Subject: Palletizing robot for our end-of-line cells

Hello,

We build packing cells for food and household-goods plants. We need a four-axis robot arm, with its gripper, that lifts closed cartons off a conveyor and stacks them on pallets. We expect to build 60 a year.

Cartons are 300 to 360 mm wide, up to 380 mm high and weigh up to 30 kg. Their lids are only lightly taped, so they must not be lifted by the lid. The arm itself must carry 100 kg at its tool flange, because some customers fit their own tools. That flange is ISO 9409-1-125-6-M10.

Carton centres lie 1,250 to 2,300 mm from the robot's turning axis. Finished stacks stand 1,800 mm high, pallet included, and each carton has to pass over the stack. With the conveyor in front and a pallet on each side, arm and tool must each turn through 270 degrees. We want 400 cartons an hour, repeatable within 3 mm.

The foot must fit a square of 1,000 mm on a concrete floor, under a clear height of 3,500 mm. Our crane lifts 1,500 kg. The plants supply 400 V three-phase, up to 13.7 kW for the drives, and air at 6 bar. The halls are dry but full of cardboard dust.

The robot works inside a fence. A stop must follow stop category 1. If power or air fails, the arm must hold its position and the carton must stay in the gripper.

The maker is a steel fabrication and machine shop. It has no matched dies or steel moulds, and two fitters assemble each robot.

Regards,
Cell engineering

---

## What the stack and the payload demand

The carton's underside must pass above 1,800 mm out to a radius of 2,300 mm. I size the arm for 100 kg at 2,580 mm. That is 100 × 9.81 × 2.58 = 2.5 kN m about the turning axis, before the arm's own weight. At 400 an hour, a cycle may last 9 s.

## Keeping the weight off the joints

| Choice | Taken | Rejected, and why |
|---|---|---|
| Arm | Pantograph worked by two slides | Motor and reducer at each arm joint: at the shoulder, 2.5 kN m of payload alone exceeds the 1,960 N m of the slew reducer. Gantry: it cannot stand on a 1,000 mm square |
| Slide drive | Ball screw, lead 10 | Rack with a pinion of 40 radius: 13 kN needs 520 N m, so another reducer |
| Gripping | Side clamp with fingers under the carton | Suction from above pulls on the lid |
| Cables through the slew | Twisting bundle | Slip ring: not needed for a limited turn |

The front upright stands on a horizontal carriage and the rear one on a vertical carriage. The upright is 1,400 long and the forearm 1,500, with a tail of 300. The wrist then moves six times the reach stroke and five times the lift stroke, the latter reversed. Strokes of 250 and 460 give 1,500 and 2,300 at the wrist. Vertical payload puts no force on the reach screw, though the links' own weight does. Two levelling rods keep the flange horizontal.

The tool axis covers radii from 1,080 to 2,580. The flange rises to 2,583 above the floor and the fingers end 550 below it, so they pass at 2,033. The uprights would fold together at full reach and full height. The controller therefore bars the last 240 of radius within the last 325 of height. That corner begins at 2,340. The centre of a 300 carton lies 43 off the tool axis, so the outermost cartons travel with the fixed plate outward.

## Four axes and their drives

- **Slew:** The 35 N m motor works through a 3.5:1 belt and a 34.86:1 reducer. It could give 35 × 3.5 × 34.86 × 0.8 = 3,400 N m, so it is held to 1,800 rated, under the reducer's 1,960, and 3,000 peak. The payload's inertia is 100 × 2.58² = 666 kg m², so 145°/s takes at least 0.56 s. A crossed-roller ring carries the robot. A 2 mm spring-steel plate passes the reducer's torque to the base but yields to tilt.
- **Reach:** 18.6 N m gives 18.6 × 2π × 0.9 / 0.010 = 10.5 kN. The links push outward with an estimated 4.5 kN.
- **Lift:** 28.6 N m gives 16.2 kN. The payload takes 5 × 981 N = 4.9 kN, and the whole arm an estimated 13 kN.
- **Wrist:** 2.4 N m × 59 × 0.8 = 113 N m. A 100 kg block 900 square has 13.5 kg m², so it reaches 300°/s in 0.63 s.

Each screw has its own 32 N m brake, worth 32 × 2π / 0.010 = 20 kN, besides the brake in its motor. The arm stays up even with a belt off.

The slew also has a hard stop. Its dog sits on a split collar that slips at 4.5 kN m, 1.5 times the peak torque, so a run-in does not load the structure without limit. A soft pin that clocks the collar has to shear first. Together they let an estimated 19 kN at most onto the dog, or 6.2 kN m at its radius of 325.

## Uprights that resist the slew

At the shortest radius, peak slew torque means a side force of 3,000 / 1.08 = 2.8 kN. At 1,400 above the foot this is 3.9 kN m. The front tube, 170 × 120 × 6, has a sideways section modulus of 132 cm³ and sees at most 30 MPa in bending. The open forks are the weaker part, so their cheeks are 14.5 thick and a U-shaped throat closes the box near each pivot.

Six pivots share one hub with two 30210 tapered roller bearings. A spacer between the cones is ground 0.02 to 0.05 under the measured gap, so the joint has no play for the linkage to multiply.

## Holding a carton without its lid

The clamp opens to 405 and closes to 255. A 50 bore with a 20 rod pulls with about 980 N at 6 bar. With an assumed friction of 0.3 on two faces it holds 590 N, against 294 N of carton. Turning at 145°/s at a radius of 2,300 adds 442 N, together 531 N when the plates stand along the radius. Braking adds more, so the friction must be measured and the slew slowed to suit. Seven fingers then swing under the bottom edge. Double-solenoid valves and an inlet check valve keep their state when supply fails. But trapped air leaks away in time, and the carton's weight pushes the fingers open. They carry only one edge, so the clamp must not slacken either. The hook therefore needs a latch and the clamp a rod lock, both holding without air. Neither is in the model yet.

The fingers dip 23 below the carton's underside as they open, so they must open just before it lands. The carton then touches down before either plate.

## Pieces for a fabrication shop

| Pieces | Material | Process and what it asks |
|---|---|---|
| Pedestal, slew base | S235 | Cut plate and sawn tube, the pedestal welded; seats ground |
| Frame, reach carriage, uprights, forearm | S355 | Laser-cut plate and tube, mostly welded and stress relieved, then ground and bored; vents in closed hollows |
| Lift carriage | S690QL, its lug and hub S355 | Cut plate, welded with preheat, stress relieved at 550 °C at most, then ground and bored |
| Housings, caps, spacers | C45 | Turned |
| Pivot shafts, rod pins | 42CrMo4 | Turned; shaft seats ground |
| Wrist bracket | A356 | Sand cast, machined; 1.2° draft, 12 walls |
| Two shell halves | ABS | Formed over a one-sided mould, routed; 3° draft |
| Gripper plates | 6061-T6 | Cut and drilled |
| Gripper beams | 6063-T6 | Sawn profile |
| Hook bearings | Acetal | Cut and bored |

At 60 a year, the only dedicated forming tools are the casting pattern with its core box and the shell moulds. Servos, reducers, ring, screws, rails, bearings, belts, brakes, cylinders and sensors are bought.

## Lines through a turning waist

Two power trunks, a signal trunk and a 10 mm air hose rise through a fixed tube of 70 bore. About 1.45 m is free to twist. Laid straight at the middle of the slew's range, the lines twist 165° each way, or 114° a metre. They end in one plug on an IP65 box. A conduit follows the levelling rods to the wrist, and two loose turns of hose feed the gripper.

## Building and servicing it

1. Weld and machine the structures.
2. Build ring, drum, reducer and flex plate on the slew base at the bench, then screw this unit to the pedestal.
3. Add frame, rails, reach carriage, terminal box and reach drive.
4. Pin uprights, short link and lift carriage together, set them on the reach carriage and the lift guide blocks, and fit the slew and lift drives.
5. Add forearm, wrist and rods, and level the flange by turning the rods.
6. Lay the cables, hang the gripper and close the shell.

Each belt-driven motor slides 15 in slots, and a jack screw tensions its belt. Changing the slew belt means unplugging the trunks.

## Check against the brief

| Target | Verdict |
|---|---|
| 100 kg at the flange, ISO 9409-1-125-6-M10 | Flange met; the drive ratings allow 100 kg, but the load is to be tested |
| Cartons 300–360 wide, 380 high, 30 kg | Met: 255–405 wide, about 440 high; grip to be tested |
| Radius 1,250–2,300 | Met: 1,080–2,580 |
| Pass over an 1,800 stack | Met with the fixed plate outward: 2,033 under the fingers, tool axis free to 2,340 |
| Turn 270° | Met: 330° on both axes |
| 400 an hour | To be tested |
| Within 3 mm | To be tested |
| Foot within 1,000 square | Met: 900 |
| Height 3,500 | Met: wrist at 2,743 plus 411 of hose loop, 3,154, or 3,304 with the lift 30 past its range |
| Crane 1,500 kg | Met: adding up the pieces gives an estimated 1,150 kg, to be weighed; the 1,000 kg specified must be corrected |
| 400 V, 13.7 kW | Not shown: the shaft ratings make 5.5 + 2.9 + 4.5 + 0.75 = 13.65 kW, and losses come on top. The draw over a cycle must be worked out and the drives limited to suit; short peaks on the supply are to be tested |
| Dust | Sealed bearings and wipers; to be tested |
| Stop category 1, hold on power or air loss | To be tested. Brakes and check valve are provided, the hook's latch and the clamp's rod lock are still missing, and in a power loss at full speed the lift carriage's neck sees an estimated 340 MPa at most, against 460 allowed; the ramped stop comes from a separate control cabinet, which is not part of this design |

Trade-offs I accept, and points still open:

- If all brakes drop at full speed, the lift carriage's neck sees an estimated 280 to 340 MPa. That is close to the yield of S355, which would allow only 345 / 1.5 = 230 MPa. The carriage is therefore of S690QL, which allows 690 / 1.5 = 460 MPa. Before release the neck must pass a strain-gauge test.
- The slew has no brake behind its belt. If the belt breaks, the arm coasts, at worst to its slipping stop. Each robot therefore comes with a lock for your fence gate, shut by a spring. The safety controller releases it only when the reducer's pulley, which turns with the arm, stands still. After a belt fault it stays shut until someone outside the fence sees the arm at rest and turns a reset key. From inside it always opens by hand. The lock has yet to be chosen and added to the model, so this hazard stays open. The lock must be fitted and tried before the robot first runs in a cell.
- The fixed plate leaves at least 12 between cartons, and the hook side needs free space. Rows must be built toward that side.
- Folded in at full height, the head of the rear upright reaches about 940 behind the axis, and about 1,065 with both slides at the end of their overrun, so the fence must allow for that.
- The lifting eyes stand behind the centre of mass. The robot is therefore slung from a spreader, by the eyes and two ears on the front drive plate.
- Spacers and shims are measured and ground for each robot, which takes fitters' time. Whether two fitters keep up with 60 a year must be timed on the first robot.

design.py (build123d, millimetres) builds the pieces and their assembly, and ends with product, the parts list, where each made piece names the folder of its shop programs. Its other words: bodies: what moves as one, the first standing still; joins: how the copies of a body hold; joints: a tree, each at 0 in the pose drawn; stops: copies that meet at the end of a range; loops: pins that close a linkage; couples: gears, screws, belts and cables; cables: drawn only; order: each copy with the way it comes from, and how far; show: about six seconds of the product at work; stands: false if it is held, hung or bolted down; mounted: what a wall, door or bench holds; yearly: how many are made in a year; spec: the ratings, loads, sizes and flows of such a product; drives: what moves each axis; tools: tool points with their payload; unit: two parts of one bought reducer or screw. Part 1 of 5:

FILE: design.py
"""Four-axis pantograph carton palletizer on its pedestal, with a side-clamp gripper."""

import math
from collections import defaultdict

from build123d import *


# ---- Pantograph: the wrist moves RATIO x the reach stroke and (RATIO - 1) x the lift stroke
RATIO, UPRIGHT, TAIL = 6, 1400, 300
FOREARM, HEEL = TAIL * (RATIO - 1), UPRIGHT / (RATIO - 1)
FRONT_X, FRONT_Z, REAR_X, REAR_Z = 47, 1343, -340, 1298  # feet of the uprights
REACH_MIN, REACH_STROKE, LIFT_MIN, LIFT_STROKE = -125, 250, 1063, 460
REACH_CORNER, LIFT_CORNER = 40, 65  # the uprights fold together where the last 40 of reach and the last 65 of rise coincide: two switches bar that corner
LOWER_CRANK, UPPER_CRANK = (235, 150), (200, 58)  # length and angle of the levelling cranks
CELL_ANGLE, TURN_RANGE = 18, 330  # pedestal and gripper stand square to the conveyor

# ---- Pedestal
FLOOR_W, FLOOR_T, FLOOR_HOLE, ANCHOR_A, ANCHOR_B, ANCHOR_D = 900, 15, (560, 356), 400, 300, 22
POST_W, POST_WALL, POST_H, POST_AT, TUBE_R = 120, 4, 701, 250, 8
WEB_T, PLAIN_T, WEB_AT = 5, 3, 290  # tapped webs, and plain ones
WEB_W = 2 * POST_AT - POST_W
SKIM, PLATE = 0.5, 25  # every face that seats a bearing, a guide or the next weldment is ground by SKIM, after welding and stress relief
SEATED, PARALLEL = PLATE - SKIM, PLATE - 2 * SKIM  # ground on one face, and on both
TOP_W, TOP_T, TOP_HOLE = 720, 40 - SKIM, 530
DOOR_W, DOOR_H, DOOR_T, DOOR_Z, DOOR_PITCH = 230, 490, 2, 326, (190, 450)
SOCKET_Z, SOCKET_PITCH = 435, (150, 224)

# ---- Slew
BASE_D, BASE_T, BASE_PCD, BASE_BORE, RING_SEAT = 720, SEATED, 670, 380, 3
RING_D, RACE_D, RING_BORE, RING_H, RING_STEP, RING_PCD, DRUM_PCD = 484, 414, 344, 44.5, 11.5, 460, 368  # crossed rollers, series 14-0414
DRUM_D, DRUM_BORE, DRUM_H, DRUM_LIP, DRUM_SEAT = 424, 340, 78.5, 4, RACE_D - 0.9
CASE_D, CASE_PILOT, CASE_PCD, CASE_FLANGE, CASE_TOP, CARRIER_DROP = 345, 290, 316, 30, 44, 75  # RV-200C
CARRIER_PCD, CARRIER_PILOT, INPUT_D, INPUT_PCD, INPUT_TOP = 170, 150, 100, 122, 58
COUPLING_D, COUPLING_BORE, FLEX_D, FLEX_PCD, FLEX_T = 200, 140, 436, 410, 2
DUCT_D, DUCT_WALL, DUCT_L, DUCT_FLANGE, DUCT_SINK = 76, 3, 275, 12, 6
STOP_ANGLE, STOP_SIZE, STOP_PITCH, STOP_SINK = 225, (50, 70, 62), 36, 6
DOG_R, DOG_D, DOG_L, DOG_SEAT, DOG_ARM, DOG_SLEEVE = 325, 40, 60, 45, PLATE, (64, 48)
COLLAR_BORE, COLLAR_D, COLLAR_GROOVE, COLLAR_GAP, COLLAR_LUGS, COLLAR_PITCH, SHEAR_PIN = 418, 460, DOG_ARM + 1, 4, (100, 492), 468, (6, 16)
DOG_ANGLE, DOG_Z = CELL_ANGLE + 90, 860  # the dog stands behind the drum
BRACKET_R, BRACKET_W, BRACKET_H, BRACKET_FOOT, BRACKET_T, BRACKET_EYES = 281, 126, 62, 36, 4, (80, 28)
FLAG_R, FLAG_W, FLAG_DROP, FLAG_TOP, FLAG_ANGLE = 294, 66, 76, 20, DOG_ANGLE + 270 - STOP_ANGLE  # as far from the dog as the switches from the stop
BASE_Z = FLOOR_T + POST_H + TOP_T
BASE_TOP = BASE_Z + BASE_T
DRUM_Z = BASE_TOP - RING_SEAT + RING_H + RING_STEP
TABLE_Z = DRUM_Z + DRUM_H + PARALLEL
COUPLING_H = TABLE_Z - CARRIER_DROP - BASE_Z

# ---- Frame, guides and screws
TABLE_BACK, TABLE_FRONT, TABLE_HALF = -545, 410, 265
TABLE_TOP = TABLE_Z + SEATED
COLUMN_X, COLUMN_Y, COLUMN_SIZE, COLUMN_WALL, COLUMN_H, CAP_T = -290, 200, (120, 100), 6, 780, 20 - SKIM
BED_Y, BED_T, BED_H, BED_BACK, BED_FRONT, TAIL_PLATE_LOW = 100, 20, 175, -355, 395, 135
ARCH_W, ARCH_LOW, ARCH_HIGH, BRACE_SIZE, BRACE_RIM = 320, 72, 105, (104, 165), 18
TRUNK_RISE, CONDUIT_X, SLEW_LEAD_XS = 110, -120, (-62, -88)  # where the leads cross the bed
BAR_W, BAR_T, BAR_SHOULDER = 50, 20, 4
RAIL_35 = dict(width=34, height=29, screw=8, sink=12, pitch=80, block=(112, 70, 55), body=80, holes=(50, 50), gap=7.5)
ROLLER_35 = RAIL_35 | dict(pitch=40, block=(124, 70, 55))  # RGR35
RAIL_20 = dict(width=20, height=17.5, screw=5, sink=8.5, pitch=60, block=(92, 44, 30), body=66, holes=(50, 32), gap=4.6)
TRIP, BUFFER_GAP, REACH_OVERRUN, LIFT_OVERRUN = 2, 8, 25, 30  # past each end of the range: limit switch, buffers, and the end of all room
REACH_BLOCKS, LIFT_BLOCKS = (-40, 130), (-9, 139)
SLED_BACK, SLED_NOTCH, SLED_HALF, SLED_RIB_W, SLED_RIB_H = -100, 180, 135, 9, 5.5
YOKE_LOW, YOKE_HALF, YOKE_KEEL, YOKE_GAP, YOKE_SADDLE, YOKE_SHOULDER = -120, 264, 118, 70, -10, 5.5
BLOCK_SHIM_H, BLOCK_SHIM_T = 10, 2
SCREW_D, LEAD, JOURNAL_D, SCREW_END_D = 40, 10, 30, 25
NUT_D, NUT_PCD, NUT_FLANGE, NUT_FLOAT = 63, 78, 14, 1  # DIN 69051
NUT_DROP, NUT_BLOCK, NUT_PITCH, REACH_NUT, LIFT_NUT = 45, (126, 105, 80), (102, 48), 165, 58
THRUST_D, THRUST_PILOT, THRUST_PCD, THRUST_CAP, PAIR_D, PAIR_W, PAIR_Z = 112, 80, 96, 10, 62, 32, -38
SET_D, SET_W, SET_Z, SET_FLAT = 72, 76, -82, NUT_DROP - 2  # the lift screw's four 7603030
BRAKE_D, BRAKE_H, BRAKE_PCD, BRAKE_SINK = 137, 27, 124, 12
PICKUP_BRACKET, PICKUP_RISE, PICKUP_NOSE, PICKUP_GAP = (32, 50, 24, 4), 38, 37, 1  # the sensors that count the driven pulleys' teeth
TAIL_D, TAIL_H, TAIL_PILOT, TAIL_PCD, TAIL_SEAT, TAIL_BEARING = 86, 22, 50, 70, 5, (25, 52, 15)
MOTOR_W, MOTOR_PILOT, MOTOR_PCD, MOTOR_FLANGE, MOTOR_SHAFT, MOTOR_TIP = 180, 114.3, 200, 18, 35, 79
MOTOR_L = {"slew": 340, "reach": 208, "lift": 279}
REACH_MOTOR, LIFT_MOTOR, SLEW_MOTOR = (-228, -43), (372, 0), (105, 228)  # centres for belts of 720, 1000 and 1120
SLACK, TAKE_UP, NUT_PLATE, JACK_BLOCK, JACK_GAP, JACK_RISE = 12, 3, (166, 12), (14, 40, 18), 14, 8
BELT_PITCH, BELT_W, PULLEY_W, SMALL_TEETH, LARGE_TEETH, PULLEY_WEB, PULLEY_FLANGE = 8, 30, 38, 32, 112, 12, (3.5, 3)
SLEW_RATIO, WRIST_RATIO = 1499 / 43, 59
STOOL_H, STOOL_T, STOOL_D = 88, 12, 20
BUFFER_D, BUFFER_L, TIE_D, TIE_SHIM, TIE_AT, EAR_D, EAR_AT = 40, 40, 30, 5, (-505, -105), 30, (98, 106)
HOLDER_W, HOLDER_OUT, HOLDER_ARM, HOLDER_RISE, HOLDER_PITCH = 25, 37, 12, 40, 12
BOX_SIZE, BOX_AT, BOX_WALL, BOX_BACK, BOX_TAP, BOX_FEET = (300, 300, 78), (-20, -200), 3, 6, 8, (332, 40)
BOX_SPLIT, BOX_PASS, BOX_PASS_D = (-62, -13), (-95, 52), 36  # corner of the signal bay, and the opening in its floor
BOARD_SIZE, BOARD_PITCH, BOARD_AT, STANDOFF = (140, 60, 1.6), (130, 50), (-105, 64), 10
BOARD_SOCKETS, BOARD_ROWS = range(-56, 57, 14), (15, -14)
BED_TOP = TABLE_TOP + BED_H + BAR_T
SLED_Z = BED_TOP + RAIL_35["block"][2]
LIFT_FACE = COLUMN_X - COLUMN_SIZE[0] / 2 - BAR_T
YOKE_X = LIFT_FACE - RAIL_35["block"][2]
LIFT_X = YOKE_X - PARALLEL - NUT_DROP
DECK_Z = TABLE_TOP + COLUMN_H + CAP_T
PULLEY_Z, BRAKE_Z = MOTOR_TIP - PULLEY_W, SEATED - BRAKE_SINK
REACH_SWEEP, LIFT_SWEEP = REACH_STROKE + REACH_BLOCKS[1] - REACH_BLOCKS[0], LIFT_STROKE + LIFT_BLOCKS[1] - LIFT_BLOCKS[0]
REACH_RAIL = math.ceil((REACH_SWEEP + RAIL_35["block"][0] + 2 * REACH_OVERRUN) / 10) * 10
LIFT_RAIL = math.ceil((LIFT_SWEEP + ROLLER_35["block"][0] + 2 * LIFT_OVERRUN) / 5) * 5
REACH_RAIL_X, LIFT_RAIL_Z = REACH_MIN + REACH_BLOCKS[0] + REACH_SWEEP / 2, LIFT_MIN + LIFT_BLOCKS[0] + LIFT_SWEEP / 2
REACH_SWITCH, LIFT_SWITCH = ((sweep + RAIL_35["body"]) / 2 + TRIP for sweep in (REACH_SWEEP, LIFT_SWEEP))
BUFFER_ROOM = BUFFER_L + BUFFER_GAP
TAIL_X, SLED_FRONT = REACH_MIN + REACH_NUT - NUT_BLOCK[2] - BUFFER_ROOM, BED_FRONT - BUFFER_ROOM - REACH_MIN - REACH_STROKE
YOKE_PAD, YOKE_HIGH = TABLE_TOP + BUFFER_ROOM - LIFT_MIN, DECK_Z - BUFFER_ROOM - LIFT_MIN - LIFT_STROKE

# ---- Shell: corners of its side view (x, z, radius)
SHELL_BACK, SHELL_NOSE, SHELL_LOW = -612, 566, 900
SHELL = [(SHELL_BACK, SHELL_LOW, 112), (440, SHELL_LOW, 125), (SHELL_NOSE, 1135, 130), (SHELL_NOSE, 1340, 130),
         (228, 1720, 1500), (-215, 1940, 480), (SHELL_BACK, 1922, 150)]
SHELL_HALF, SHELL_RIM, SHELL_DRAFT, SHELL_BEVEL, SHELL_WALL, SHELL_SEAM = 335, 262, 3, 48, 3.5, 3
SLOT_HALF = 155  # room for the conduit clamps when the lower rod rolls on its balls
SLOT_FRONT, SLOT_BACK, SLOT_RAKE = 1250, 1440, 21  # the front end lies low enough for the upright with both slides on their buffers
NOTCH_R = DRUM_D / 2 + 10  # room for the drum
SEAM_W, SEAM_LIP = 14, 1.5
VENT_SIZE, VENT_R, VENTS = (310, 34), 4, [(50, 1109), (50, 1051)]
EYE_X, EYE_Y, EYE_Z, EYE_HOLE, EYE_POST_D = COLUMN_X, COLUMN_Y, 1912, 44, 50
BOSS_D, BOSS_L, BOSS_XS, NOSE_STAY = 22, 20, (-400, 350), (112, 1222)

# ---- Pivots
HUB_D, HUB_W, HUB_BORE, PIN_D, PIN_L, BEARING_D, BEARING_W = 116, 76, 80, 50, 96, 90, 20  # 30210 in the hubs
TAPERED_W, CUP_W = 21.75, 17  # 30210
ANGULAR_W, SNAP_D, SNAP_T, SNAP_FROM = 30.2, 96.5, 2.4, 3.3  # the 3210 in the elbow plate, and its snap ring to ISO 464
SNAP_RECESS, ELBOW_KEEPER_BORE = SNAP_D + 0.5, BEARING_D + 1
SPHERICAL_W, SUPPORT_T = 28, 35 - 2 * SKIM  # the sealed 22210 under the front foot, and their blocks
CAP_D, CAP_PCD, WRIST_CAP_D, WRIST_CAP_PCD, CAP_FLANGE, CAP_SPIGOT, CAP_SINK = 150, 106, 116, 86, 12, 62, 11
SIDE_IN, SUPPORT_R, SUPPORT_FOOT, SUPPORT_TOE, SUPPORT_BOLT, SUPPORT_DOWEL = 75, 64, 25, 96, 80, 40
KEEPER_PCD, KEEPER_T, CLAMP_T = 108, 4, 6
HUB_SEAT, PIN_FIT, PIN_SLIP = BEARING_D - 0.04, PIN_D + 0.01, PIN_D - 0.02  # N7, bored; k6 and g6, ground
SIDE_OUT, FOOT_OUT = SIDE_IN + PLATE, SIDE_IN + SUPPORT_T
ELBOW_OUT = SIDE_OUT + SNAP_FROM
SUPPORT_DROP = FRONT_Z - SLED_Z - PARALLEL

# ---- Arms
ARM_DEPTH, ARM_W, ARM_WALL, CHEEK_T, HEAD_R, FOOT_R, HEAD_STRAIGHT = 170, 120, 4, 10 - SKIM, 90, 75, 250
CAP_NOSE = (HUB_W - ARM_W) / 2
FRONT_WALL, FRONT_CHEEK_T = 6, 15 - SKIM  # the front upright carries the slew's side force and twist
FRONT_FORK, REAR_FORK, FOOT_FORK = 440, 360, 880  # from the pivot to the seam
FRONT_THROAT, TOE_THROAT, REAR_THROAT, FOOT_THROAT, THROAT_R = 200, 300, 100, 400, 32
FORE_W, FORE_T, VENT_PLUG_D, VENT_PLUG_AT = 70, 4, 12, 360
FORE_RIM = [(-TAIL, 0, 78), (100, 82, 200), (FOREARM, 0, 63), (100, -35, 200)]  # tail, belly, nose, back
WINDOW_L, WINDOW_W, WINDOW_FIRST, WINDOW_PITCH, LINER_T = 290, 56, 435, 390, 3
LINK_DEPTH, WELD_GAP = 90, 0.2
ROD_D, ROD_WALL, ROD_PIN, ROD_COLLAR, BALL_W, ROD_NUT, PLUG_HEAD = 32, 3, 20, 8, 25, 50, 12
HAND_MARK = (ROD_D - 1, 5, 7)  # the groove that marks a left-hand thread: diameter, from, to
CONDUIT_D, CONDUIT_OFF, LOWER_CLAMPS, UPPER_CLAMPS = 30, 36, (360, 640, 1040), (660, 1100, 1290)
ROD_Y = SIDE_OUT + ROD_COLLAR + BALL_W / 2

# ---- Wrist
WRIST_OFF, WRIST_R, WRIST_FRONT, WRIST_TOP, WRIST_WALL, WRIST_FLOOR, WRIST_HOLE = 130, 70, 188, 145, 12, 22, 86
GEAR_W, GEAR_FLANGE, GEAR_PITCH, GEAR_H, OUTPUT_D, OUTPUT_PCD, WRIST_MOTOR = 116, 12, 98, 65, 70, 50, 150
FLANGE_D, FLANGE_T, FLANGE_PCD, FLANGE_PILOT, FLANGE_RECESS = 160, 25, 125, 80, 8  # ISO 9409-1-125-6-M10
WRIST_BOX, WRIST_BOX_PITCH, WRIST_LEADS, WRIST_PLUGS = (WRIST_OFF + 6, 20), 66, (WRIST_OFF + 18, 116), [(23, 0), (13, -20)]
HOSE_D, BULKHEAD_AT, BULKHEAD_OUT, BULKHEAD_PITCH = 22, (WRIST_OFF + 27, 18), 30, 36
HOSE_RISER, HOSE_TIES, HOSE_TIE = (246, 94, -78), (125, -24), (8, 1)
COIL_D, COIL_R, COIL_TURNS, COIL_TOP, COIL_END = 12, 80, 2, 28, (25, -87, 26)  # its top under the bracket, its end on the gripper

# ---- Gripper, measured from the middle of the tool flange
MOUNT_SIZE, BEAM_W, BEAM_H, BEAM_Y, BEAM_FROM, BEAM_L, SLOT_LIP = (220, 360, 20), 30, 60, 165, -266, 756, 2.2
END_T, END_H, RAM_Z, RAM_PITCH, RAM_L, RAM_OUT, CLAMP_STROKE = 10, 70, -49, 46.5, 256, 37, 150  # ISO 15552, bore 50
JAW_W, JAW_T, PAD_T, JAW_X, JAW_TOP, JAW_LOW = 500, 10, 3, 215, -186, -534
FIXED_X, FIXED_T, FIXED_LOW = -205, 12, -543
ANGLE_SIZE, ANGLE_ROOT, JAW_RAIL, JAW_RAIL_X, JAW_BLOCK_X, SLIDER_T = (120, 80, 15), 8, 300, 240, 290, 12
LUG_X, LUG_T, HANGER_Y, HANGER_T = 235, 20, 55, 15
FINGERS, FINGER_PITCH, FINGER_W, FINGER_TIP, COMB_T = 7, 68, 20, 168, 5
FINGER_TOP = FIXED_LOW - 2  # the fingers close under both plates, so that a carton lands before either
HOOK_X, HOOK_Z, HOOK_D, HOOK_ARM_Y, HOOK_T, HOOK_LEVER, LEVER_Y, HOOK_CRANK = 255, -351, 20, 214, 8, 265, -80, 86
HOOK_STROKE, HOOK_SHUT, RAM_EYE, RAM_FORK, CLEVIS_PIN, FORK_PIN = 80, 144, 16, 20, 8, 10  # ISO 6432, bore 25: XC 104 and a rod clevis of 40, ISO 8140
PILLOW_W, PILLOW_FOOT, PILLOW_PITCH, CLEVIS_X, CLEVIS_DROP, CLEVIS_W, CLEVIS_PITCH = 25, 12, 56, 425, 18, 37, (50, 50)
VALVE_AT, VALVE_PITCH, EYE_BRACKET_Y, EYE_BRACKET = (10, -122), 96, -120, (45, 40, 40, 4)
GRIP_EYE, RING_SINK, CENTRING_BORE = (-60, 110), 8, 68
HOOK_PORTS = (-24, -144)
BEAM_LOW = -MOUNT_SIZE[2] - BEAM_H
SLIDER_TOP = BEAM_LOW - RAIL_20["block"][2]
SLIDER_LOW = SLIDER_TOP - SLIDER_T
RAM_X = BEAM_FROM - END_T
PUSH_L = LUG_X - (RAM_X + RAM_OUT + CLAMP_STROKE)
HOOK_SPAN, CLEVIS_Z = HOOK_SHUT + 2 * HOOK_STROKE, SLIDER_LOW - CLEVIS_DROP  # pin to pin, with the hook closed

# ---- Metric screws: pitch, clearance hole, head, counterbore and key
PITCH = {3: 0.5, 4: 0.7, 5: 0.8, 6: 1, 8: 1.25, 10: 1.5, 12: 1.75, 16: 2}
CLEAR = {3: 3.4, 4: 4.5, 5: 5.5, 6: 6.6, 8: 9, 10: 11, 12: 13.5, 16: 17.5}
HEAD = {3: 5.5, 4: 7, 5: 8.5, 6: 10, 8: 13, 10: 16, 12: 18, 16: 24}
SINK = {5: 9.5, 6: 11, 8: 15, 10: 18, 12: 20, 16: 26}
KEY = {3: 2.5, 4: 3, 5: 4, 6: 5, 8: 6, 10: 8, 12: 10, 16: 14}
DOWEL_D, DOWEL_L, DOWEL_M6, SLIP = 10, 24, 0.01, 0.04
SLOT_PLAY, SLOT_TRAVEL = 0.04, 2  # of a clocking dowel in its slot, across and along
BREATHER_D = 6  # vents a closed hollow for welding and stress relief
EDGE_BREAK = 0.4  # on the cut edges that a hand meets

# Turns that point a local z up, down, and along +x, -x, +y, -y
UP, DOWN, EAST, WEST, NORTH, SOUTH = Rot(0, 0, 0), Rot(180, 0, 0), Rot(0, 90, 0), Rot(0, -90, 0), Rot(-90, 0, 0), Rot(90, 0, 0)
ON, UNDER = (Align.CENTER, Align.CENTER, Align.MIN), (Align.CENTER, Align.CENTER, Align.MAX)
CUT, SIDES = Mode.SUBTRACT, (-1, 1)


# ---------------------------------------------------------------- patterns, sketches and features
def polar(r, angle):
    return r * math.cos(math.radians(angle)), r * math.sin(math.radians(angle))


def ring(pcd, count, start=0):
    return [polar(pcd / 2, start + 360 * k / count) for k in range(count)]


def grid(dx, dy, x=0, y=0):
    return [(x + i * dx / 2, y + j * dy / 2) for i in (SIDES if dx else [0]) for j in (SIDES if dy else [0])]


def shifted(points, dx, dy):
    return [(x + dx, y + dy) for x, y in points]


def spots(points=((0, 0),), z=0, way=UP):
    """Places of holes or screws; their z points out of the metal."""
    return [Pos(*(*p, z)[:3]) * way for p in points]


def outline(*corners):
    """A face from corners (x, y) or (x, y, radius), counter-clockwise."""
    with BuildSketch(mode=Mode.PRIVATE) as sketch:
        Polygon(*[c[:2] for c in corners], align=None)
        for x, y, *radius in corners:
            if radius and radius[0]:
                fillet(sketch.vertices().sort_by_distance((x, y, 0))[0], radius[0])
    return sketch.sketch.face()


def panel(w, h, r=0, x=0, y=0):
    return outline(*[(x + i * w / 2, y + j * h / 2, r) for i, j in ((-1, -1), (1, -1), (1, 1), (-1, 1))])


def tangents(circles):
    """Direction of the outward normal on the tangent from each circle (x, y, r) to the next."""
    pairs = zip(circles, [*circles[1:], circles[0]])
    return [math.degrees(math.atan2(b[1] - a[1], b[0] - a[0]) - math.acos((a[2] - b[2]) / math.dist(a[:2], b[:2]))) for a, b in pairs]


def wrap(circles, grow=0):
    """The face inside a band laid counter-clockwise round circles (x, y, r)."""
    normals, arcs = tangents(circles), []
    for k, (x, y, r) in enumerate(circles):
        sweep = (normals[k] - normals[k - 1]) % 360
        arcs.append([Vector(x, y) + Vector(*polar(r + grow, normals[k - 1] + sweep * f)) for f in (0, 0.5, 1)])
    return Face(Wire([e for k, arc in enumerate(arcs) for e in (Edge.make_line(arcs[k - 1][2], arc[0]), Edge.make_three_point_arc(*arc))]))


def oblong(d, travel, x=0, y=0, angle=0):
    dx, dy = polar(travel / 2, angle)
    return wrap([(x - dx, y - dy, d / 2), (x + dx, y + dy, d / 2)])


def turned(*corners):
    """Half section of a round piece from corners (diameter, z) or (diameter, z, chamfer)."""
    points, flat = [], [Vector(c[0] / 2, 0, c[1]) for c in corners]
    for k, corner in enumerate(corners):
        beside = (flat[k - 1], flat[(k + 1) % len(flat)])
        points += [flat[k] + (p - flat[k]).normalized() * corner[2] for p in beside] if len(corner) > 2 else [flat[k]]
    return Face(Wire.make_polygon(points))


def sleeve(bore, d, z0, z1):
    return turned((bore, z0), (d, z0), (d, z1), (bore, z1))


def drill(d, depth, places):
    with Locations(*places):
        Cylinder(d / 2, depth, align=UNDER, mode=CUT)


def tap(d, depth, places, pitch=None):
    """A blind thread, with the tap drill three pitches deeper."""
    pitch = pitch or PITCH[d]
    drill(d, depth, places)
    drill(round(d - pitch + 0.01, 1), depth + 3 * pitch, places)


def counterbore(d, depth, places, sink=None):
    drill(CLEAR[d], depth, places)
    drill(SINK[d], sink or d + 0.5, places)


def seat(d, depth, places, lead=0.8):
    """A fitted bore with its lead-in."""
    drill(d, depth, places)
    with Locations(*places):
        Cone(d / 2, d / 2 + lead, lead, align=UNDER, mode=CUT)


def stud(d, length, places):
    with Locations(*places):
        Cylinder(d / 2, length, align=ON)


def slab(face, z0, z1, mode=Mode.ADD):
    extrude(Pos(0, 0, z0) * face, z1 - z0, dir=(0, 0, 1), mode=mode)


def dowel_slot(d, depth, place, centre):
    """Takes the dowel that clocks a piece. It points at the dowel or spigot at `centre`, and so takes up the error in their distance."""
    to = (place.inverse() * centre).position
    extrude(place * oblong(d + SLOT_PLAY, SLOT_TRAVEL, angle=math.degrees(math.atan2(to.Y, to.X))), -depth, mode=CUT)


def hole_and_slot(d, depth, places):
    """For a pair of dowels: the first places the piece, the second clocks it."""
    drill(d, depth, places[:1])
    dowel_slot(d, depth, places[1], places[0])


def hexagon(across):
    return outline(*ring(across / math.cos(math.pi / 6), 6))


def box_tube(w, h, wall, length):
    slab(panel(w, h, TUBE_R), 0, length)
    slab(panel(w - 2 * wall, h - 2 * wall, TUBE_R - wall), 0, length, CUT)


def motor_slots(x, y, angle, thickness):
    """Pilot and screw slots of a 180 servo flange; the belt slackens toward `angle`."""
    middle, travel = onward((x, y), (SLACK - TAKE_UP) / 2, angle), SLACK + TAKE_UP
    slab(oblong(MOTOR_PILOT + 0.7, travel, *middle, angle), 0, thickness, CUT)
    for point in shifted(MOTOR_HOLES, *middle):
        slab(oblong(CLEAR[12], travel, *point, angle), 0, thickness, CUT)


def frame(origin, x, z):
    return Location(Plane(origin, x, z))


def side(point, angle=0):
    """A frame in the arm's plane: x along the link, z toward the viewer."""
    return Pos(point[0], 0, point[1]) * SOUTH * Rot(0, 0, angle)


def onward(point, length, angle):
    return shifted([point], *polar(length, angle))[0]


FRONT_FOOT, REAR_FOOT = (FRONT_X, FRONT_Z), (REAR_X, REAR_Z)
SPAN = math.dist(FRONT_FOOT, REAR_FOOT)
SLOPE = math.degrees(math.atan2(FRONT_Z - REAR_Z, FRONT_X - REAR_X))
LEAN = SLOPE + math.degrees(math.acos((HEEL**2 + SPAN**2 - TAIL**2) / (2 * HEEL * SPAN)))
DIP = SLOPE - math.degrees(math.acos((TAIL**2 + SPAN**2 - HEEL**2) / (2 * TAIL * SPAN)))
KNEE, TAIL_PIN, ELBOW = onward(REAR_FOOT, HEEL, LEAN), onward(REAR_FOOT, HEEL + UPRIGHT, LEAN), onward(FRONT_FOOT, UPRIGHT, LEAN)
WRIST = onward(ELBOW, FOREARM, DIP)

# ---- The hook's crank stands where the cylinder, run out, puts it; drawn in, it swings the fingers 55 degrees, to 8 above a carton's bottom
CLEVIS_OFF = math.dist((HOOK_X, HOOK_Z), (CLEVIS_X, CLEVIS_Z))
CRANK_ANGLE = math.degrees(math.atan2(CLEVIS_Z - HOOK_Z, CLEVIS_X - HOOK_X) - math.acos((HOOK_CRANK**2 + CLEVIS_OFF**2 - HOOK_SPAN**2) / (2 * HOOK_CRANK * CLEVIS_OFF)))
RAM_TILT = math.degrees(math.asin((CLEVIS_X - HOOK_X - polar(HOOK_CRANK, CRANK_ANGLE)[0]) / HOOK_SPAN))

# ---- Hole patterns that two pieces share
ANCHORS = grid(2 * ANCHOR_A, 2 * ANCHOR_B) + grid(2 * ANCHOR_B, 2 * ANCHOR_A)
DOOR_HOLES, SOCKET_HOLES = grid(*DOOR_PITCH, 0, DOOR_Z), grid(*SOCKET_PITCH, 0, SOCKET_Z)
BASE_HOLES, RING_HOLES, FLEX_HOLES, CASE_HOLES = ring(BASE_PCD, 8, 22.5), ring(RING_PCD, 24, 7.5), ring(FLEX_PCD, 16, 11.25), ring(CASE_PCD, 16, 11.25)
CARRIER_HOLES, CARRIER_DOWEL, INPUT_HOLES = ring(CARRIER_PCD, 12), ring(CARRIER_PCD, 1, 15), ring(INPUT_PCD, 6)
DRUM_HOLES, DRUM_DOWELS = ring(DRUM_PCD, 24), ring(DRUM_PCD + 20, 2, 7.5)
SUNK_HOLES = [p for p in DRUM_HOLES if abs(abs(p[1]) - BED_Y) < BAR_W / 2 + 10]  # under the rails, where no key reaches from the turntable
TABLE_HOLES = [p for p in DRUM_HOLES if p not in SUNK_HOLES]
STOP_HOLES = grid(0, STOP_PITCH)
BRACKET_HOLES, BASE_GROMMET = grid(36, 0, 0, 20 - BRACKET_R), (-76, -247)
MOTOR_HOLES, THRUST_HOLES, TAIL_HOLES, KEEPER_HOLES = ring(MOTOR_PCD, 4, 45), ring(THRUST_PCD, 6, 30), ring(TAIL_PCD, 4), ring(KEEPER_PCD, 4, 60)
SET_HOLES, BRAKE_HOLES = ring(THRUST_PCD, 4, 45), ring(BRAKE_PCD, 3, 90)
NUT_HOLES = [polar(NUT_PCD / 2, a + b) for a in (0, 180) for b in (-45, -15, 15, 45)]
STOOL_HOLES = grid(260, 54)
CAP_HOLES, CAP_DOWELS = grid(80, 56, 2), grid(92, 0, 2)
BED_HOLES, BED_DOWEL = (25, 90, 155), 58
SLED_BOLTS, SLED_DOWELS = grid(2 * SUPPORT_BOLT, 2 * SIDE_IN + PLATE), grid(2 * SUPPORT_DOWEL, 2 * SIDE_IN + PLATE)
LOW_BUFFERS, HIGH_BUFFER = grid(0, 288, YOKE_X - PARALLEL / 2), (YOKE_X - PARALLEL / 2, 253)
BACK_BUFFERS, FRONT_BUFFERS = grid(96, 0, 0, -43), grid(140, 0, 0, NUT_DROP + PARALLEL / 2)
GUIDE_HOLES, PIPE_CLAMP, PIPE_PITCH, PIPE_RISE = grid(50, 0, 0, 155), (71, 30, 58), 52, 275
PICKUP_HOLES, TERMINAL_AT, TERMINAL_PITCH, TERMINAL_W = grid(11, 0, 0, 24), (42, 66), 188, 44
FEET_HOLES, LID_HOLES = grid(BOX_FEET[0], 0, BOX_AT[0], BOX_AT[1] - BOX_FEET[1]), grid(BOX_SIZE[0] - 16, BOX_SIZE[1] - 16)
BOARD_HOLES = grid(*BOARD_PITCH) + grid(0, BOARD_PITCH[1])
TERMINAL_HOLES, STANDOFF_HOLES = grid(TERMINAL_PITCH, 0, *TERMINAL_AT), shifted([p[::-1] for p in BOARD_HOLES], *BOARD_AT)
MOUNT_HOLES = [(x, s * BEAM_Y) for x in (-85, 0, 85) for s in SIDES]
FLANGE_HOLES, FLANGE_DOWEL = ring(FLANGE_PCD, 6, 30), [(FLANGE_PCD / 2, 0)]
END_HOLES = grid(2 * BEAM_Y, BEAM_W, 0, BEAM_LOW + BEAM_H / 2)
ANGLE_HOLES = [(FIXED_X + x, s * BEAM_Y) for x in (37, 65, 93) for s in SIDES]
FIXED_HOLES = [(y, BEAM_LOW - z) for y in (-150, 0, 150) for z in (38, 68)]
HANGER_TOPS, HANGER_FRONTS = (250, 305), (-205, -260, -315)
LUG_HOLES, CLEVIS_HOLES = grid(0, 36, LUG_X + LUG_T / 2), grid(*CLEVIS_PITCH, CLEVIS_X)
PILLOW_Y = HOOK_ARM_Y + HOOK_T + 1 + PILLOW_W / 2
FINGER_YS = [(k - (FINGERS - 1) / 2) * FINGER_PITCH for k in range(FINGERS)]
EYE_BRACKET_HOLES = grid(22, 0, EYE_BRACKET_Y, RAM_Z + 10)
WINDOW_XS = [WINDOW_FIRST + k * WINDOW_PITCH for k in range(3)]

# ---- Shell bosses stand square to the drafted wall
TAPER, SHELL_SKIN = math.tan(math.radians(SHELL_DRAFT)), SHELL_WALL / math.cos(math.radians(SHELL_DRAFT))
BOSS_RISE = polar(BOSS_L, SHELL_DRAFT)[0]
BOSS_Y = (TABLE_Z - BOSS_RISE - SHELL_LOW - SHELL_SKIN) / TAPER
DECK_BACK = SHELL_BACK + SHELL_SKIN + COLUMN_Y * TAPER + BOSS_RISE
NOSE_X = SHELL_NOSE - SHELL_SKIN - NOSE_STAY[0] * TAPER
STAY_L = (NOSE_X - BED_FRONT - SEATED) / math.cos(math.radians(SHELL_DRAFT))


def rail_holes(length, size):
    count = int((length - 30) // size["pitch"]) + 1
    return [((k - (count - 1) / 2) * size["pitch"], 0) for k in range(count)]


def pulley_radius(teeth):
    return teeth * BELT_PITCH / (2 * math.pi) - 0.69


def pickup_place(teeth, angle):
    """On a plate whose driven pulley stands at the origin: the bracket between the belt's two runs."""
    return Rot(0, 0, angle - 90) * Pos(0, pulley_radius(teeth) + PICKUP_GAP + PICKUP_NOSE - PICKUP_BRACKET[3], SEATED)


PICKUPS = {"slew": pickup_place(LARGE_TEETH, 52.5), "reach": pickup_place(SMALL_TEETH, 190), "lift": pickup_place(SMALL_TEETH, 0)}
SLED_HOLES = [p for x in REACH_BLOCKS for s in SIDES for p in grid(*RAIL_35["holes"], x, s * BED_Y)]
YOKE_HOLES = [p for y in LIFT_BLOCKS for s in SIDES for p in grid(*RAIL_35["holes"], s * COLUMN_Y, y)]
SLED_NUT_HOLES, SLED_NUT_DOWELS = (grid(pitch, NUT_PITCH[0], REACH_NUT - NUT_BLOCK[2] / 2) for pitch in (NUT_PITCH[1], 0))
YOKE_NUT_HOLES, YOKE_NUT_DOWELS = (grid(NUT_PITCH[0], pitch, COLUMN_Y, LIFT_NUT - NUT_BLOCK[2] / 2) for pitch in (NUT_PITCH[1], 0))
SLIDER_HOLES = [p for s in SIDES for p in grid(*RAIL_20["holes"], JAW_BLOCK_X, s * BEAM_Y)]
HANGER_HOLES = [(x, s * HANGER_Y) for x in HANGER_TOPS for s in SIDES]
JAW_HOLES = [(s * HANGER_Y, z) for z in HANGER_FRONTS for s in SIDES]
PILLOW_HOLES = grid(2 * PILLOW_Y, PILLOW_PITCH, 0, HOOK_Z)


# ---------------------------------------------------------------- pedestal and slew
def make_floor_plate():
    with BuildPart() as piece:
        extrude(panel(FLOOR_W, FLOOR_W, 50), FLOOR_T)
        for size in (FLOOR_HOLE, FLOOR_HOLE[::-1]):  # open between the posts
            extrude(panel(*size, 20), FLOOR_T, mode=CUT)
        drill(ANCHOR_D, FLOOR_T, spots(ANCHORS, FLOOR_T))  # for M20 anchors
        drill(BREATHER_D, FLOOR_T, spots(grid(2 * POST_AT, 2 * POST_AT), FLOOR_T))  # under the posts
    return piece.part


def make_post():
    with BuildPart() as piece:
        box_tube(POST_W, POST_W, POST_WALL, POST_H)
    return piece.part


def make_plain_web(t=PLAIN_T):
    with BuildPart() as piece:
        extrude(panel(WEB_W, POST_H, y=POST_H / 2), t)
    return piece.part


def make_door_web():
    with BuildPart() as piece:
        add(make_plain_web(WEB_T))
        extrude(panel(DOOR_W - 30, DOOR_H - 80, 30, y=DOOR_Z), WEB_T, mode=CUT)  # hand hole
        drill(6, WEB_T, spots(DOOR_HOLES, WEB_T))
    return piece.part


def make_socket_web():
    with BuildPart() as piece:
        add(make_plain_web(WEB_T))
        drill(120, WEB_T, spots([(0, SOCKET_Z)], WEB_T))  # cable way
        drill(6, WEB_T, spots(SOCKET_HOLES, WEB_T))
    return piece.part


def make_door():
    with BuildPart() as piece:
        extrude(panel(DOOR_W, DOOR_H, 10, y=DOOR_Z), DOOR_T)
        drill(CLEAR[6], DOOR_T, spots(DOOR_HOLES, DOOR_T))
    return piece.part


def make_top_plate():
    with BuildPart() as piece:
        extrude(panel(TOP_W, TOP_W, 100), TOP_T)
        drill(TOP_HOLE, TOP_T, spots(z=TOP_T))
        drill(16, TOP_T, spots(BASE_HOLES, TOP_T))
    return piece.part


STOP_PLACE = Rot(0, 0, STOP_ANGLE) * Pos(DOG_R, 0, BASE_T - STOP_SINK)


def stop_outline(play=0):
    return panel(STOP_SIZE[0] + play, STOP_SIZE[1] + play, 6)


def make_slew_base():
    with BuildPart() as piece:
        Cylinder(BASE_D / 2, BASE_T, align=ON)
        seat(RING_D + 0.1, RING_SEAT, spots(z=BASE_T))
        drill(BASE_BORE, BASE_T, spots(z=BASE_T))
        extrude(STOP_PLACE * stop_outline(0.2), STOP_SINK, mode=CUT)  # the pocket takes the stop's shear
        drill(CLEAR[16], BASE_T, spots(BASE_HOLES, BASE_T))
        drill(CLEAR[12], BASE_T, spots([BASE_GROMMET], BASE_T))
        drill(12, BASE_T, spots(RING_HOLES, BASE_T))
        drill(10, BASE_T, spots(FLEX_HOLES, BASE_T))
        drill(16, BASE_T, [STOP_PLACE * s for s in spots(STOP_HOLES)])
        tap(6, 14, spots(BRACKET_HOLES, BASE_T))
    return piece.part


COLLAR_PIN = Pos(-COLLAR_BORE / 2, 0, DOG_ARM / 2) * WEST
DRUM_PIN = Pos(0, 0, DOG_Z - DRUM_Z) * Rot(0, 0, DOG_ANGLE) * COLLAR_PIN
COLLAR_SCREWS = spots(grid(0, COLLAR_PITCH, -COLLAR_LUGS[0] / 2), DOG_ARM / 2, WEST)


def make_drum():  # nothing is welded to it; the seat and pilot of the slewing ring are ground last, in one holding
    groove, (pin, length) = DOG_Z - DRUM_Z, SHEAR_PIN
    with BuildPart() as piece:
        revolve(sleeve(DRUM_BORE, DRUM_D, -DRUM_LIP, DRUM_H))
        revolve(sleeve(COLLAR_BORE, DRUM_D, groove, groove + COLLAR_GROOVE), mode=CUT)
        seat(DRUM_SEAT, DRUM_LIP, spots(z=-DRUM_LIP, way=DOWN))
        drill(CLEAR[12], DRUM_H, spots(DRUM_HOLES, DRUM_H))
        hole_and_slot(DOWEL_D, DOWEL_L / 2 + 3, spots(DRUM_DOWELS, DRUM_H))
        drill(pin, length / 2 + 2, [DRUM_PIN])
    return piece.part


def make_reducer_plate():
    with BuildPart() as piece:
        Cylinder(DRUM_D / 2, PARALLEL, align=ON)
        seat(CASE_PILOT, PARALLEL, spots(z=PARALLEL))
        drill(12, PARALLEL, spots(CASE_HOLES, PARALLEL))
        drill(CLEAR[12], PARALLEL, spots(TABLE_HOLES, PARALLEL))
        counterbore(12, PARALLEL, spots(SUNK_HOLES, PARALLEL))
        drill(DOWEL_D, PARALLEL, spots(DRUM_DOWELS, PARALLEL))
    return piece.part


def collar_half(s, bore, hole):
    """The half on side s of the split collar that grips the drum's groove."""
    Cylinder(COLLAR_D / 2, DOG_ARM, align=ON)
    extrude(panel(*COLLAR_LUGS, 3), DOG_ARM)
    drill(bore, DOG_ARM, spots(z=DOG_ARM))
    split(bisect_by=Plane((s * COLLAR_GAP / 2, 0, 0), z_dir=(s, 0, 0)))
    drill(hole, COLLAR_LUGS[0], COLLAR_SCREWS)


# The collar is the hard stop's slip clutch. It runs on MoS2 paste, and its two screws are tightened until 14 kN on the dog turn it: 4.5 kN m, 1.5 times the drive's peak.
# A soft pin then clocks it. A run-in at full speed and load (3.7 kJ) shears the pin and slips 25 degrees with the brake, 47 without; the collar is then set back and pinned anew.
def make_dog_arm(bore=COLLAR_BORE):
    root, tip = (DRUM_BORE / 2, 75), (DOG_R + DOG_SEAT, DOG_SEAT)
    with BuildPart() as piece:
        extrude(outline((root[0], -root[1]), (tip[0], -tip[1], 30), (*tip, 30), root), DOG_ARM)
        collar_half(1, bore, 12)
        seat(DOG_SEAT, DOG_ARM, spots([(DOG_R, 0)], DOG_ARM))
    return piece.part


def make_collar_strap(bore=COLLAR_BORE):
    with BuildPart() as piece:
        collar_half(-1, bore, CLEAR[12])
        drill(SHEAR_PIN[0], COLLAR_D / 2, spots([(-COLLAR_D / 2, 0)], DOG_ARM / 2, WEST))
    return piece.part


def make_coupling_flange():  # from the reducer's carrier down to the flex plate
    spigot, top = CARRIER_PILOT - SLIP, COUPLING_H + 4
    with BuildPart() as piece:
        revolve(turned((COUPLING_BORE, 0, 1), (COUPLING_D, 0, 1), (COUPLING_D, COUPLING_H, 1), (spigot, COUPLING_H), (spigot, top, 1), (COUPLING_BORE, top)))
        drill(CLEAR[12], COUPLING_H, spots(CARRIER_HOLES, COUPLING_H))
        dowel_slot(DOWEL_D, DOWEL_L / 2 + 2, *spots([*CARRIER_DOWEL, (0, 0)], COUPLING_H))
    return piece.part


# The slewing ring alone carries the robot. The flex plate hands the reducer's torque to the base and gives 1 mm under 3 kN,
# so that errors of height and tilt stay out of the reducer's bearings; it finds its centre in the play of its outer screws.
def make_flex_plate():
    with BuildPart() as piece:
        revolve(sleeve(COUPLING_BORE + 0.3, FLEX_D, 0, FLEX_T))
        drill(CLEAR[12], FLEX_T, spots(CARRIER_HOLES, FLEX_T))
        drill(CLEAR[10], FLEX_T, spots(FLEX_HOLES, FLEX_T))
    return piece.part


def make_duct_flange():  # clamps the flex plate on z = 0, and carries the duct
    bore, duct, spigot, top = DUCT_D - 2 * DUCT_WALL, DUCT_D + 0.1, COUPLING_BORE - 0.1, FLEX_T + 6
    with BuildPart() as piece:
        revolve(turned((bore, -DUCT_FLANGE, 0.5), (COUPLING_D, -DUCT_FLANGE, 1), (COUPLING_D, 0, 1), (spigot, 0), (spigot, top, 1), (duct, top, 1), (duct, -DUCT_SINK), (bore, -DUCT_SINK)))
        drill(CLEAR[12], DUCT_FLANGE, spots(CARRIER_HOLES))
    return piece.part


def make_cable_duct():  # keeps the cables off the reducer's input
    with BuildPart() as piece:
        revolve(sleeve(DUCT_D - 2 * DUCT_WALL, DUCT_D, 0, DUCT_L))
    return piece.part


def make_slew_stop():
    with BuildPart() as piece:
        extrude(stop_outline(), STOP_SIZE[2])
        drill(CLEAR[16], STOP_SIZE[2], spots(STOP_HOLES, STOP_SIZE[2]))
    return piece.part


# The sleeve cushions the blow. Collar and pin let 19 kN at most onto the dog: 175 MPa in its root, and 20 kN on a screw of the block.
def make_stop_dog():
    fit, head = DOG_SEAT + 0.04, DOG_SEAT + 9
    with BuildPart() as piece:
        revolve(turned((0, -DOG_L), (DOG_D, -DOG_L, 2), (DOG_D, -5), (fit, 0), (fit, DOG_ARM), (head, DOG_ARM), (head, DOG_ARM + 6, 1), (0, DOG_ARM + 6)))
    return piece.part


def bent_angle(foot, height, width, t):
    """A bent bracket: the foot lies on z = 0 toward +y, the upright stands on y = 0."""
    section = outline((0, 0, 2 * t), (foot, 0), (foot, t), (t, t, t), (t, height), (0, height))
    extrude(Plane.YZ * section, width / 2, both=True)


BRACKET_PEAK = (36, 10)  # the slew's reference pointer


def make_switch_bracket():
    with BuildPart() as piece:
        bent_angle(BRACKET_FOOT, BRACKET_H, BRACKET_W, BRACKET_T)
        peak = outline((-BRACKET_PEAK[0] / 2, BRACKET_H), (BRACKET_PEAK[0] / 2, BRACKET_H), (0, BRACKET_H + BRACKET_PEAK[1]))
        extrude(Plane.XZ * peak, BRACKET_T, dir=(0, 1, 0))
        drill(CLEAR[6], BRACKET_T, spots(shifted(BRACKET_HOLES, 0, BRACKET_R), BRACKET_T))
        drill(12, BRACKET_T, spots(grid(BRACKET_EYES[0], 0), BRACKET_EYES[1], SOUTH))  # M12 x 1
    return piece.part


FLAG_ROOT = [(-10, FLAG_R - COLLAR_D / 2), (10, FLAG_R - COLLAR_D / 2)]


def make_slew_flag():  # covers one of the two switches half a degree past each end of the range, and stays there while the collar slips
    with BuildPart() as piece:
        bent_angle(FLAG_DROP, FLAG_TOP, FLAG_W, BRACKET_T)
        extrude(Plane.XZ * outline((-FLAG_W / 2, FLAG_TOP), (FLAG_W / 2, FLAG_TOP), *FLAG_ROOT[::-1]), BRACKET_T, dir=(0, 1, 0))
    return piece.part


# ---------------------------------------------------------------- frame
def make_turntable():
    half = [(-230, 82, 20), (-400, 82, 12), (-412, YOKE_KEEL + 4, 12), (-455, YOKE_KEEL + 4, 15)]
    yoke_way = outline(*half, *[(x, -y, r) for x, y, r in half[::-1]])
    with BuildPart() as piece:
        extrude(outline((TABLE_BACK, -TABLE_HALF, 30), (TABLE_FRONT, -TABLE_HALF, 30), (TABLE_FRONT, TABLE_HALF, 30), (-400, TABLE_HALF, 30),
                        (-495, 160, 30), (-495, 0, 30), (TABLE_BACK, -80, 30)), SEATED)
        for window in (yoke_way, panel(240, 130, 30, 370), panel(110, 90, 30, 320, 180), panel(190, 90, 30, 270, -185)):
            extrude(window, SEATED, mode=CUT)
        drill(CASE_D + 1, SEATED, spots(z=SEATED))
        drill(TAIL_PILOT + NUT_FLOAT, SEATED, spots([(LIFT_X, -COLUMN_Y)], SEATED))
        drill(CLEAR[12], SEATED, spots([*TABLE_HOLES, TIE_AT], SEATED))
        hole_and_slot(DOWEL_D, DOWEL_L / 2 + 3, spots(DRUM_DOWELS, way=DOWN))
        drill(10, SEATED, spots(shifted(STOOL_HOLES, *SLEW_MOTOR), SEATED))
        drill(6, SEATED, spots(shifted(TAIL_HOLES, LIFT_X, -COLUMN_Y) + FEET_HOLES, SEATED))
        drill(8, SEATED, spots(LOW_BUFFERS, SEATED))
        tap(5, 11, [PICKUPS["slew"] * s for s in spots(PICKUP_HOLES)])
    return piece.part

PIPE_PLACE = frame((COLUMN_SIZE[0] / 2, 12, PIPE_RISE), (0, 1, 0), (1, 0, 0))


def make_column():
    with BuildPart() as piece:
        box_tube(*COLUMN_SIZE, COLUMN_WALL, COLUMN_H)
        drill(6, COLUMN_WALL, [PIPE_PLACE * s for s in spots(grid(PIPE_PITCH, 0))])  # they also vent the tube for welding
    return piece.part


def make_column_cap():
    with BuildPart() as piece:
        extrude(panel(*COLUMN_SIZE, TUBE_R), CAP_T)
        drill(12, CAP_T, spots(CAP_HOLES, CAP_T))
        drill(DOWEL_D, DOWEL_L / 2 + 2, spots(CAP_DOWELS, CAP_T))
    return piece.part


BED_WINDOWS = {120: 275, 20: REACH_RAIL_X - REACH_SWITCH}  # diameter and place; the sensors' leads pass through them


def make_bed_web():  # a beam across the drum, which takes its column's moment through the brace; the arch rises at the slew's jack screw
    arch, (w, h) = ARCH_W / 2, BRACE_SIZE
    with BuildPart() as piece:
        extrude(outline((BED_BACK, 0), (-arch, 0), (-arch, ARCH_LOW, 30), (50, ARCH_LOW, 30), (80, ARCH_HIGH, 30), (arch, ARCH_HIGH, 30), (arch, 0),
                        (BED_FRONT, 0), (BED_FRONT, BED_H), (BED_BACK, BED_H, 40)), BED_T)
        for d, x in BED_WINDOWS.items():
            drill(d, BED_T, spots([(x, BED_H / 2)], BED_T))
        leads = oblong(CONDUIT_D + 6, SLEW_LEAD_XS[0] - CONDUIT_X, (SLEW_LEAD_XS[0] + CONDUIT_X) / 2, TRUNK_RISE)
        for window in (leads, panel(56, 48, 14, y=TRUNK_RISE), oblong(w - 2 * BRACE_RIM - 14, h - w, COLUMN_X, h / 2, 90)):
            extrude(window, BED_T, mode=CUT)
        drill(6, BED_T, spots(GUIDE_HOLES, BED_T))
        tap(10, 20, spots([(BED_FRONT, y) for y in BED_HOLES], BED_T / 2, EAST))
        drill(DOWEL_D, DOWEL_L / 2 + 2, spots([(BED_FRONT, BED_DOWEL)], BED_T / 2, EAST))
    return piece.part


BRACE_T = COLUMN_Y - COLUMN_SIZE[1] / 2 - BED_Y - BED_T / 2


def make_column_brace():  # welded all round between column and bed web: the rails give 0.04 mm a kN at the top of the stroke
    w, h = BRACE_SIZE
    with BuildPart() as piece:
        extrude(outline((-w / 2, 0), (w / 2, 0), (w / 2, h, 30), (-w / 2, h, 30)), BRACE_T)
        extrude(panel(w - 2 * BRACE_RIM, h - 2 * BRACE_RIM, 20, y=h / 2), BRACE_T, mode=CUT)
    return piece.part


GUIDE_T = 10


def make_cable_guide():  # the trunks are tied to it, so that their twist stays off the terminals
    with BuildPart() as piece:
        extrude(panel(76, 96, 6, y=TRUNK_RISE + 14), GUIDE_T)
        extrude(panel(46, 44, 6, y=TRUNK_RISE), GUIDE_T, mode=CUT)
        drill(CLEAR[6], GUIDE_T, spots(GUIDE_HOLES, GUIDE_T))
    return piece.part


def rail_bar(length, size, switch, corner):
    """The rail lies on z = 0, against a shoulder."""
    with BuildPart() as piece:
        Box(length, BAR_W, BAR_T, align=UNDER)
        slab(panel(length, (BAR_W - size["width"]) / 2, y=(BAR_W + size["width"]) / 4), 0, BAR_SHOULDER)
        drill(8, BAR_T, spots(rail_holes(length, size)))
        tap(5, 11, spots([p for x in (-switch, switch, switch - corner) for p in grid(HOLDER_PITCH, 0, x, BAR_W / 2)], -BAR_T / 2, NORTH))
    return piece.part


def make_reach_bar():
    return rail_bar(REACH_RAIL, RAIL_35, REACH_SWITCH, REACH_CORNER)


def make_lift_bar():
    return rail_bar(LIFT_RAIL, ROLLER_35, LIFT_SWITCH, LIFT_CORNER)


REACH_AXIS = SLED_Z - NUT_DROP
BED_FOOT = TABLE_TOP - REACH_AXIS
DRIVE_HOLES = [(s * BED_Y, BED_FOOT + y) for s in SIDES for y in BED_HOLES]
DRIVE_DOWELS, EAR_HOLES = grid(2 * BED_Y, 0, 0, BED_FOOT + BED_DOWEL), grid(2 * EAR_AT[0], 0, 0, EAR_AT[1])
SLACK_WAY = {"slew": 270, "reach": 0, "lift": 180}  # on each motor's plate, toward the driven pulley


def make_tail_plate():
    half, low, bar = BED_Y - BED_T / 2, BED_FOOT + TAIL_PLATE_LOW, BED_FOOT + BED_H
    right = [(half, low), (half, bar), (72, bar), (50, NUT_DROP - 2, 10)]
    with BuildPart() as piece:
        extrude(outline(*right, *[(-x, *rest) for x, *rest in right[::-1]]), BED_T)
        drill(TAIL_PILOT + NUT_FLOAT, BED_T, spots(z=BED_T))
        drill(6, BED_T, spots(TAIL_HOLES, BED_T))
        drill(8, BED_T, spots(BACK_BUFFERS, BED_T))
    return piece.part


def screw_seats(axis, centre, holes):
    """A screw's bearing housing on the plate's underside; its brake and its pulley's sensor on top."""
    seat(THRUST_PILOT, SEATED, spots([centre], way=DOWN))
    seat(BRAKE_D + 0.1, BRAKE_SINK, spots([centre], SEATED))
    drill(8, BRAKE_Z, spots(shifted(holes, *centre), BRAKE_Z))
    drill(6, BRAKE_Z, spots(shifted(BRAKE_HOLES, *centre), BRAKE_Z))
    tap(5, 11, [Pos(centre) * PICKUPS[axis] * s for s in spots(PICKUP_HOLES)])


def make_drive_plate():  # its two ears take the front legs of the sling, through the shell's slot
    (x, y), r = EAR_AT, EAR_D
    ear = [(x + r, y + r, r - 2), (x - r, y + r, r - 2), (x - r, 80, 10)]
    with BuildPart() as piece:
        extrude(outline((-x - r, BED_FOOT + 2, 10), (x + r, BED_FOOT + 2, 10), *ear, *[(-a, *rest) for a, *rest in ear[::-1]],
                        (-x - r, 50, 20), (-319, 50, 12), (-319, -132, 25), (-190, -132, 30)), SEATED)
        extrude(panel(130, 70, 25, 0, -145), SEATED, mode=CUT)
        screw_seats("reach", (0, 0), THRUST_HOLES)
        motor_slots(*REACH_MOTOR, SLACK_WAY["reach"], SEATED)
        drill(EAR_D, SEATED, spots(EAR_HOLES, SEATED))
        drill(8, SEATED, spots(FRONT_BUFFERS, SEATED))
        drill(CLEAR[10], SEATED, spots(DRIVE_HOLES, SEATED))
        hole_and_slot(DOWEL_D, DOWEL_L / 2 + 3, spots(DRIVE_DOWELS, way=DOWN))
    return piece.part


def column_head_holes(s):
    """Screws, dowels and buffer of the plate on the column at y = s x COLUMN_Y."""
    drill(CLEAR[12], SEATED, spots(shifted(CAP_HOLES, COLUMN_X, s * COLUMN_Y), SEATED))
    hole_and_slot(DOWEL_D, DOWEL_L / 2 + 3, spots(shifted(CAP_DOWELS, COLUMN_X, s * COLUMN_Y), way=DOWN))
    drill(8, SEATED, spots([(HIGH_BUFFER[0], s * HIGH_BUFFER[1])], SEATED))


DECK_WAIST = -COLUMN_Y - COLUMN_SIZE[1] / 2


def make_lift_deck():
    with BuildPart() as piece:
        extrude(outline((DECK_BACK, -240, 20), (-540, -277, 30), (-415, -277, 15), (-400, DECK_WAIST, 15), (-245, DECK_WAIST, 15), (-215, -291, 15), (-33, -291, 15), (-33, -109, 15),
                        (-400, -109, 30), (-470, -85, 30), (-530, -85, 20), (DECK_BACK, -160, 20)), SEATED)
        screw_seats("lift", (LIFT_X, -COLUMN_Y), SET_HOLES)
        motor_slots(LIFT_X + LIFT_MOTOR[0], -COLUMN_Y, SLACK_WAY["lift"], SEATED)
        column_head_holes(-1)
        drill(CLEAR[12], SEATED, spots([TIE_AT], SEATED))
    return piece.part


def make_top_stay():
    with BuildPart() as piece:
        extrude(outline((DECK_BACK, 180, 5), (-350, 150, 30), (-230, 150, 8), (-230, 250, 8), (-450, 277, 30), (DECK_BACK, 220, 5)), SEATED)
        column_head_holes(1)
    return piece.part


TIE_L = DECK_Z - TABLE_TOP - TIE_SHIM


def make_tie_bar():  # shares the lift screw's thrust with the column
    with BuildPart() as piece:
        Cylinder(TIE_D / 2, TIE_L, align=ON)
        tap(12, 26, spots(way=DOWN) + spots(z=TIE_L))
    return piece.part


def make_tie_shim():  # the column's cap alone levels the deck; the gap left over the tie bar is then measured, and this is ground to it within 0.02
    with BuildPart() as piece:
        revolve(sleeve(CLEAR[12], TIE_D, 0, TIE_SHIM))
    return piece.part


EYE_POST_L = EYE_Z - DECK_Z - SEATED


def make_eye_post():  # welded on over its column; a sling leg at 45 degrees bends it with 70 MPa
    with BuildPart() as piece:
        Cylinder(EYE_POST_D / 2, EYE_POST_L, align=ON)
        tap(16, 32, spots(z=EYE_POST_L))
    return piece.part


def mitred_boss(length):
    """The shell lies on z = 0; the welded end is mitred by the shell's draft."""
    with BuildPart() as piece:
        Cylinder(BOSS_D / 2, length + 2, align=UNDER)
        split(bisect_by=Plane((0, 0, -length), z_dir=(-TAPER, 0, 1)))
        tap(6, 11, spots())
    return piece.part


def make_shell_boss():
    return mitred_boss(BOSS_L)


def make_nose_stay():
    return mitred_boss(STAY_L)


def make_stool_plate():
    right = [(25, -114, 8), (92, -96, 10), (146, -42, 10), (146, 36, 10), (90, 92, 10)]
    with BuildPart() as piece:
        extrude(outline(*right, *[(-x, *rest) for x, *rest in right[::-1]]), STOOL_T)
        motor_slots(0, 0, SLACK_WAY["slew"], STOOL_T)
        drill(CLEAR[10], STOOL_T, spots(STOOL_HOLES, STOOL_T))
    return piece.part


def make_nut_plate():  # takes a motor's four screws behind its slots, and the push of the jack screw
    w, t = NUT_PLATE
    with BuildPart() as piece:
        extrude(panel(w, w, 12), t)
        extrude(panel(w - 26, w - 26, 45), t, mode=CUT)
        drill(12, t, spots(MOTOR_HOLES, t))
    return piece.part


def make_jack_block():
    t, w, h = JACK_BLOCK
    with BuildPart() as piece:
        slab(panel(t, w, x=t / 2), 0, h)
        drill(8, t, spots([(t, 0)], JACK_RISE, EAST))
    return piece.part


def make_stool_leg():
    with BuildPart() as piece:
        revolve(turned((CLEAR[10], 0), (STOOL_D, 0, 0.5), (STOOL_D, STOOL_H, 0.5), (CLEAR[10], STOOL_H)))
    return piece.part


def make_switch_holder():
    inner, top = HOLDER_OUT - HOLDER_ARM, HOLDER_RISE + 13
    with BuildPart() as piece:
        extrude(outline((0, -8), (HOLDER_OUT, -8), (HOLDER_OUT, top), (inner, top), (inner, 8, 6), (0, 8)), HOLDER_W)
        drill(CLEAR[5], HOLDER_OUT, [Pos(HOLDER_OUT, 0, (HOLDER_W + s * HOLDER_PITCH) / 2) * EAST for s in SIDES])
        drill(12, HOLDER_ARM, spots([(HOLDER_OUT, HOLDER_RISE)], HOLDER_W / 2, EAST))  # M12 x 1
    return piece.part
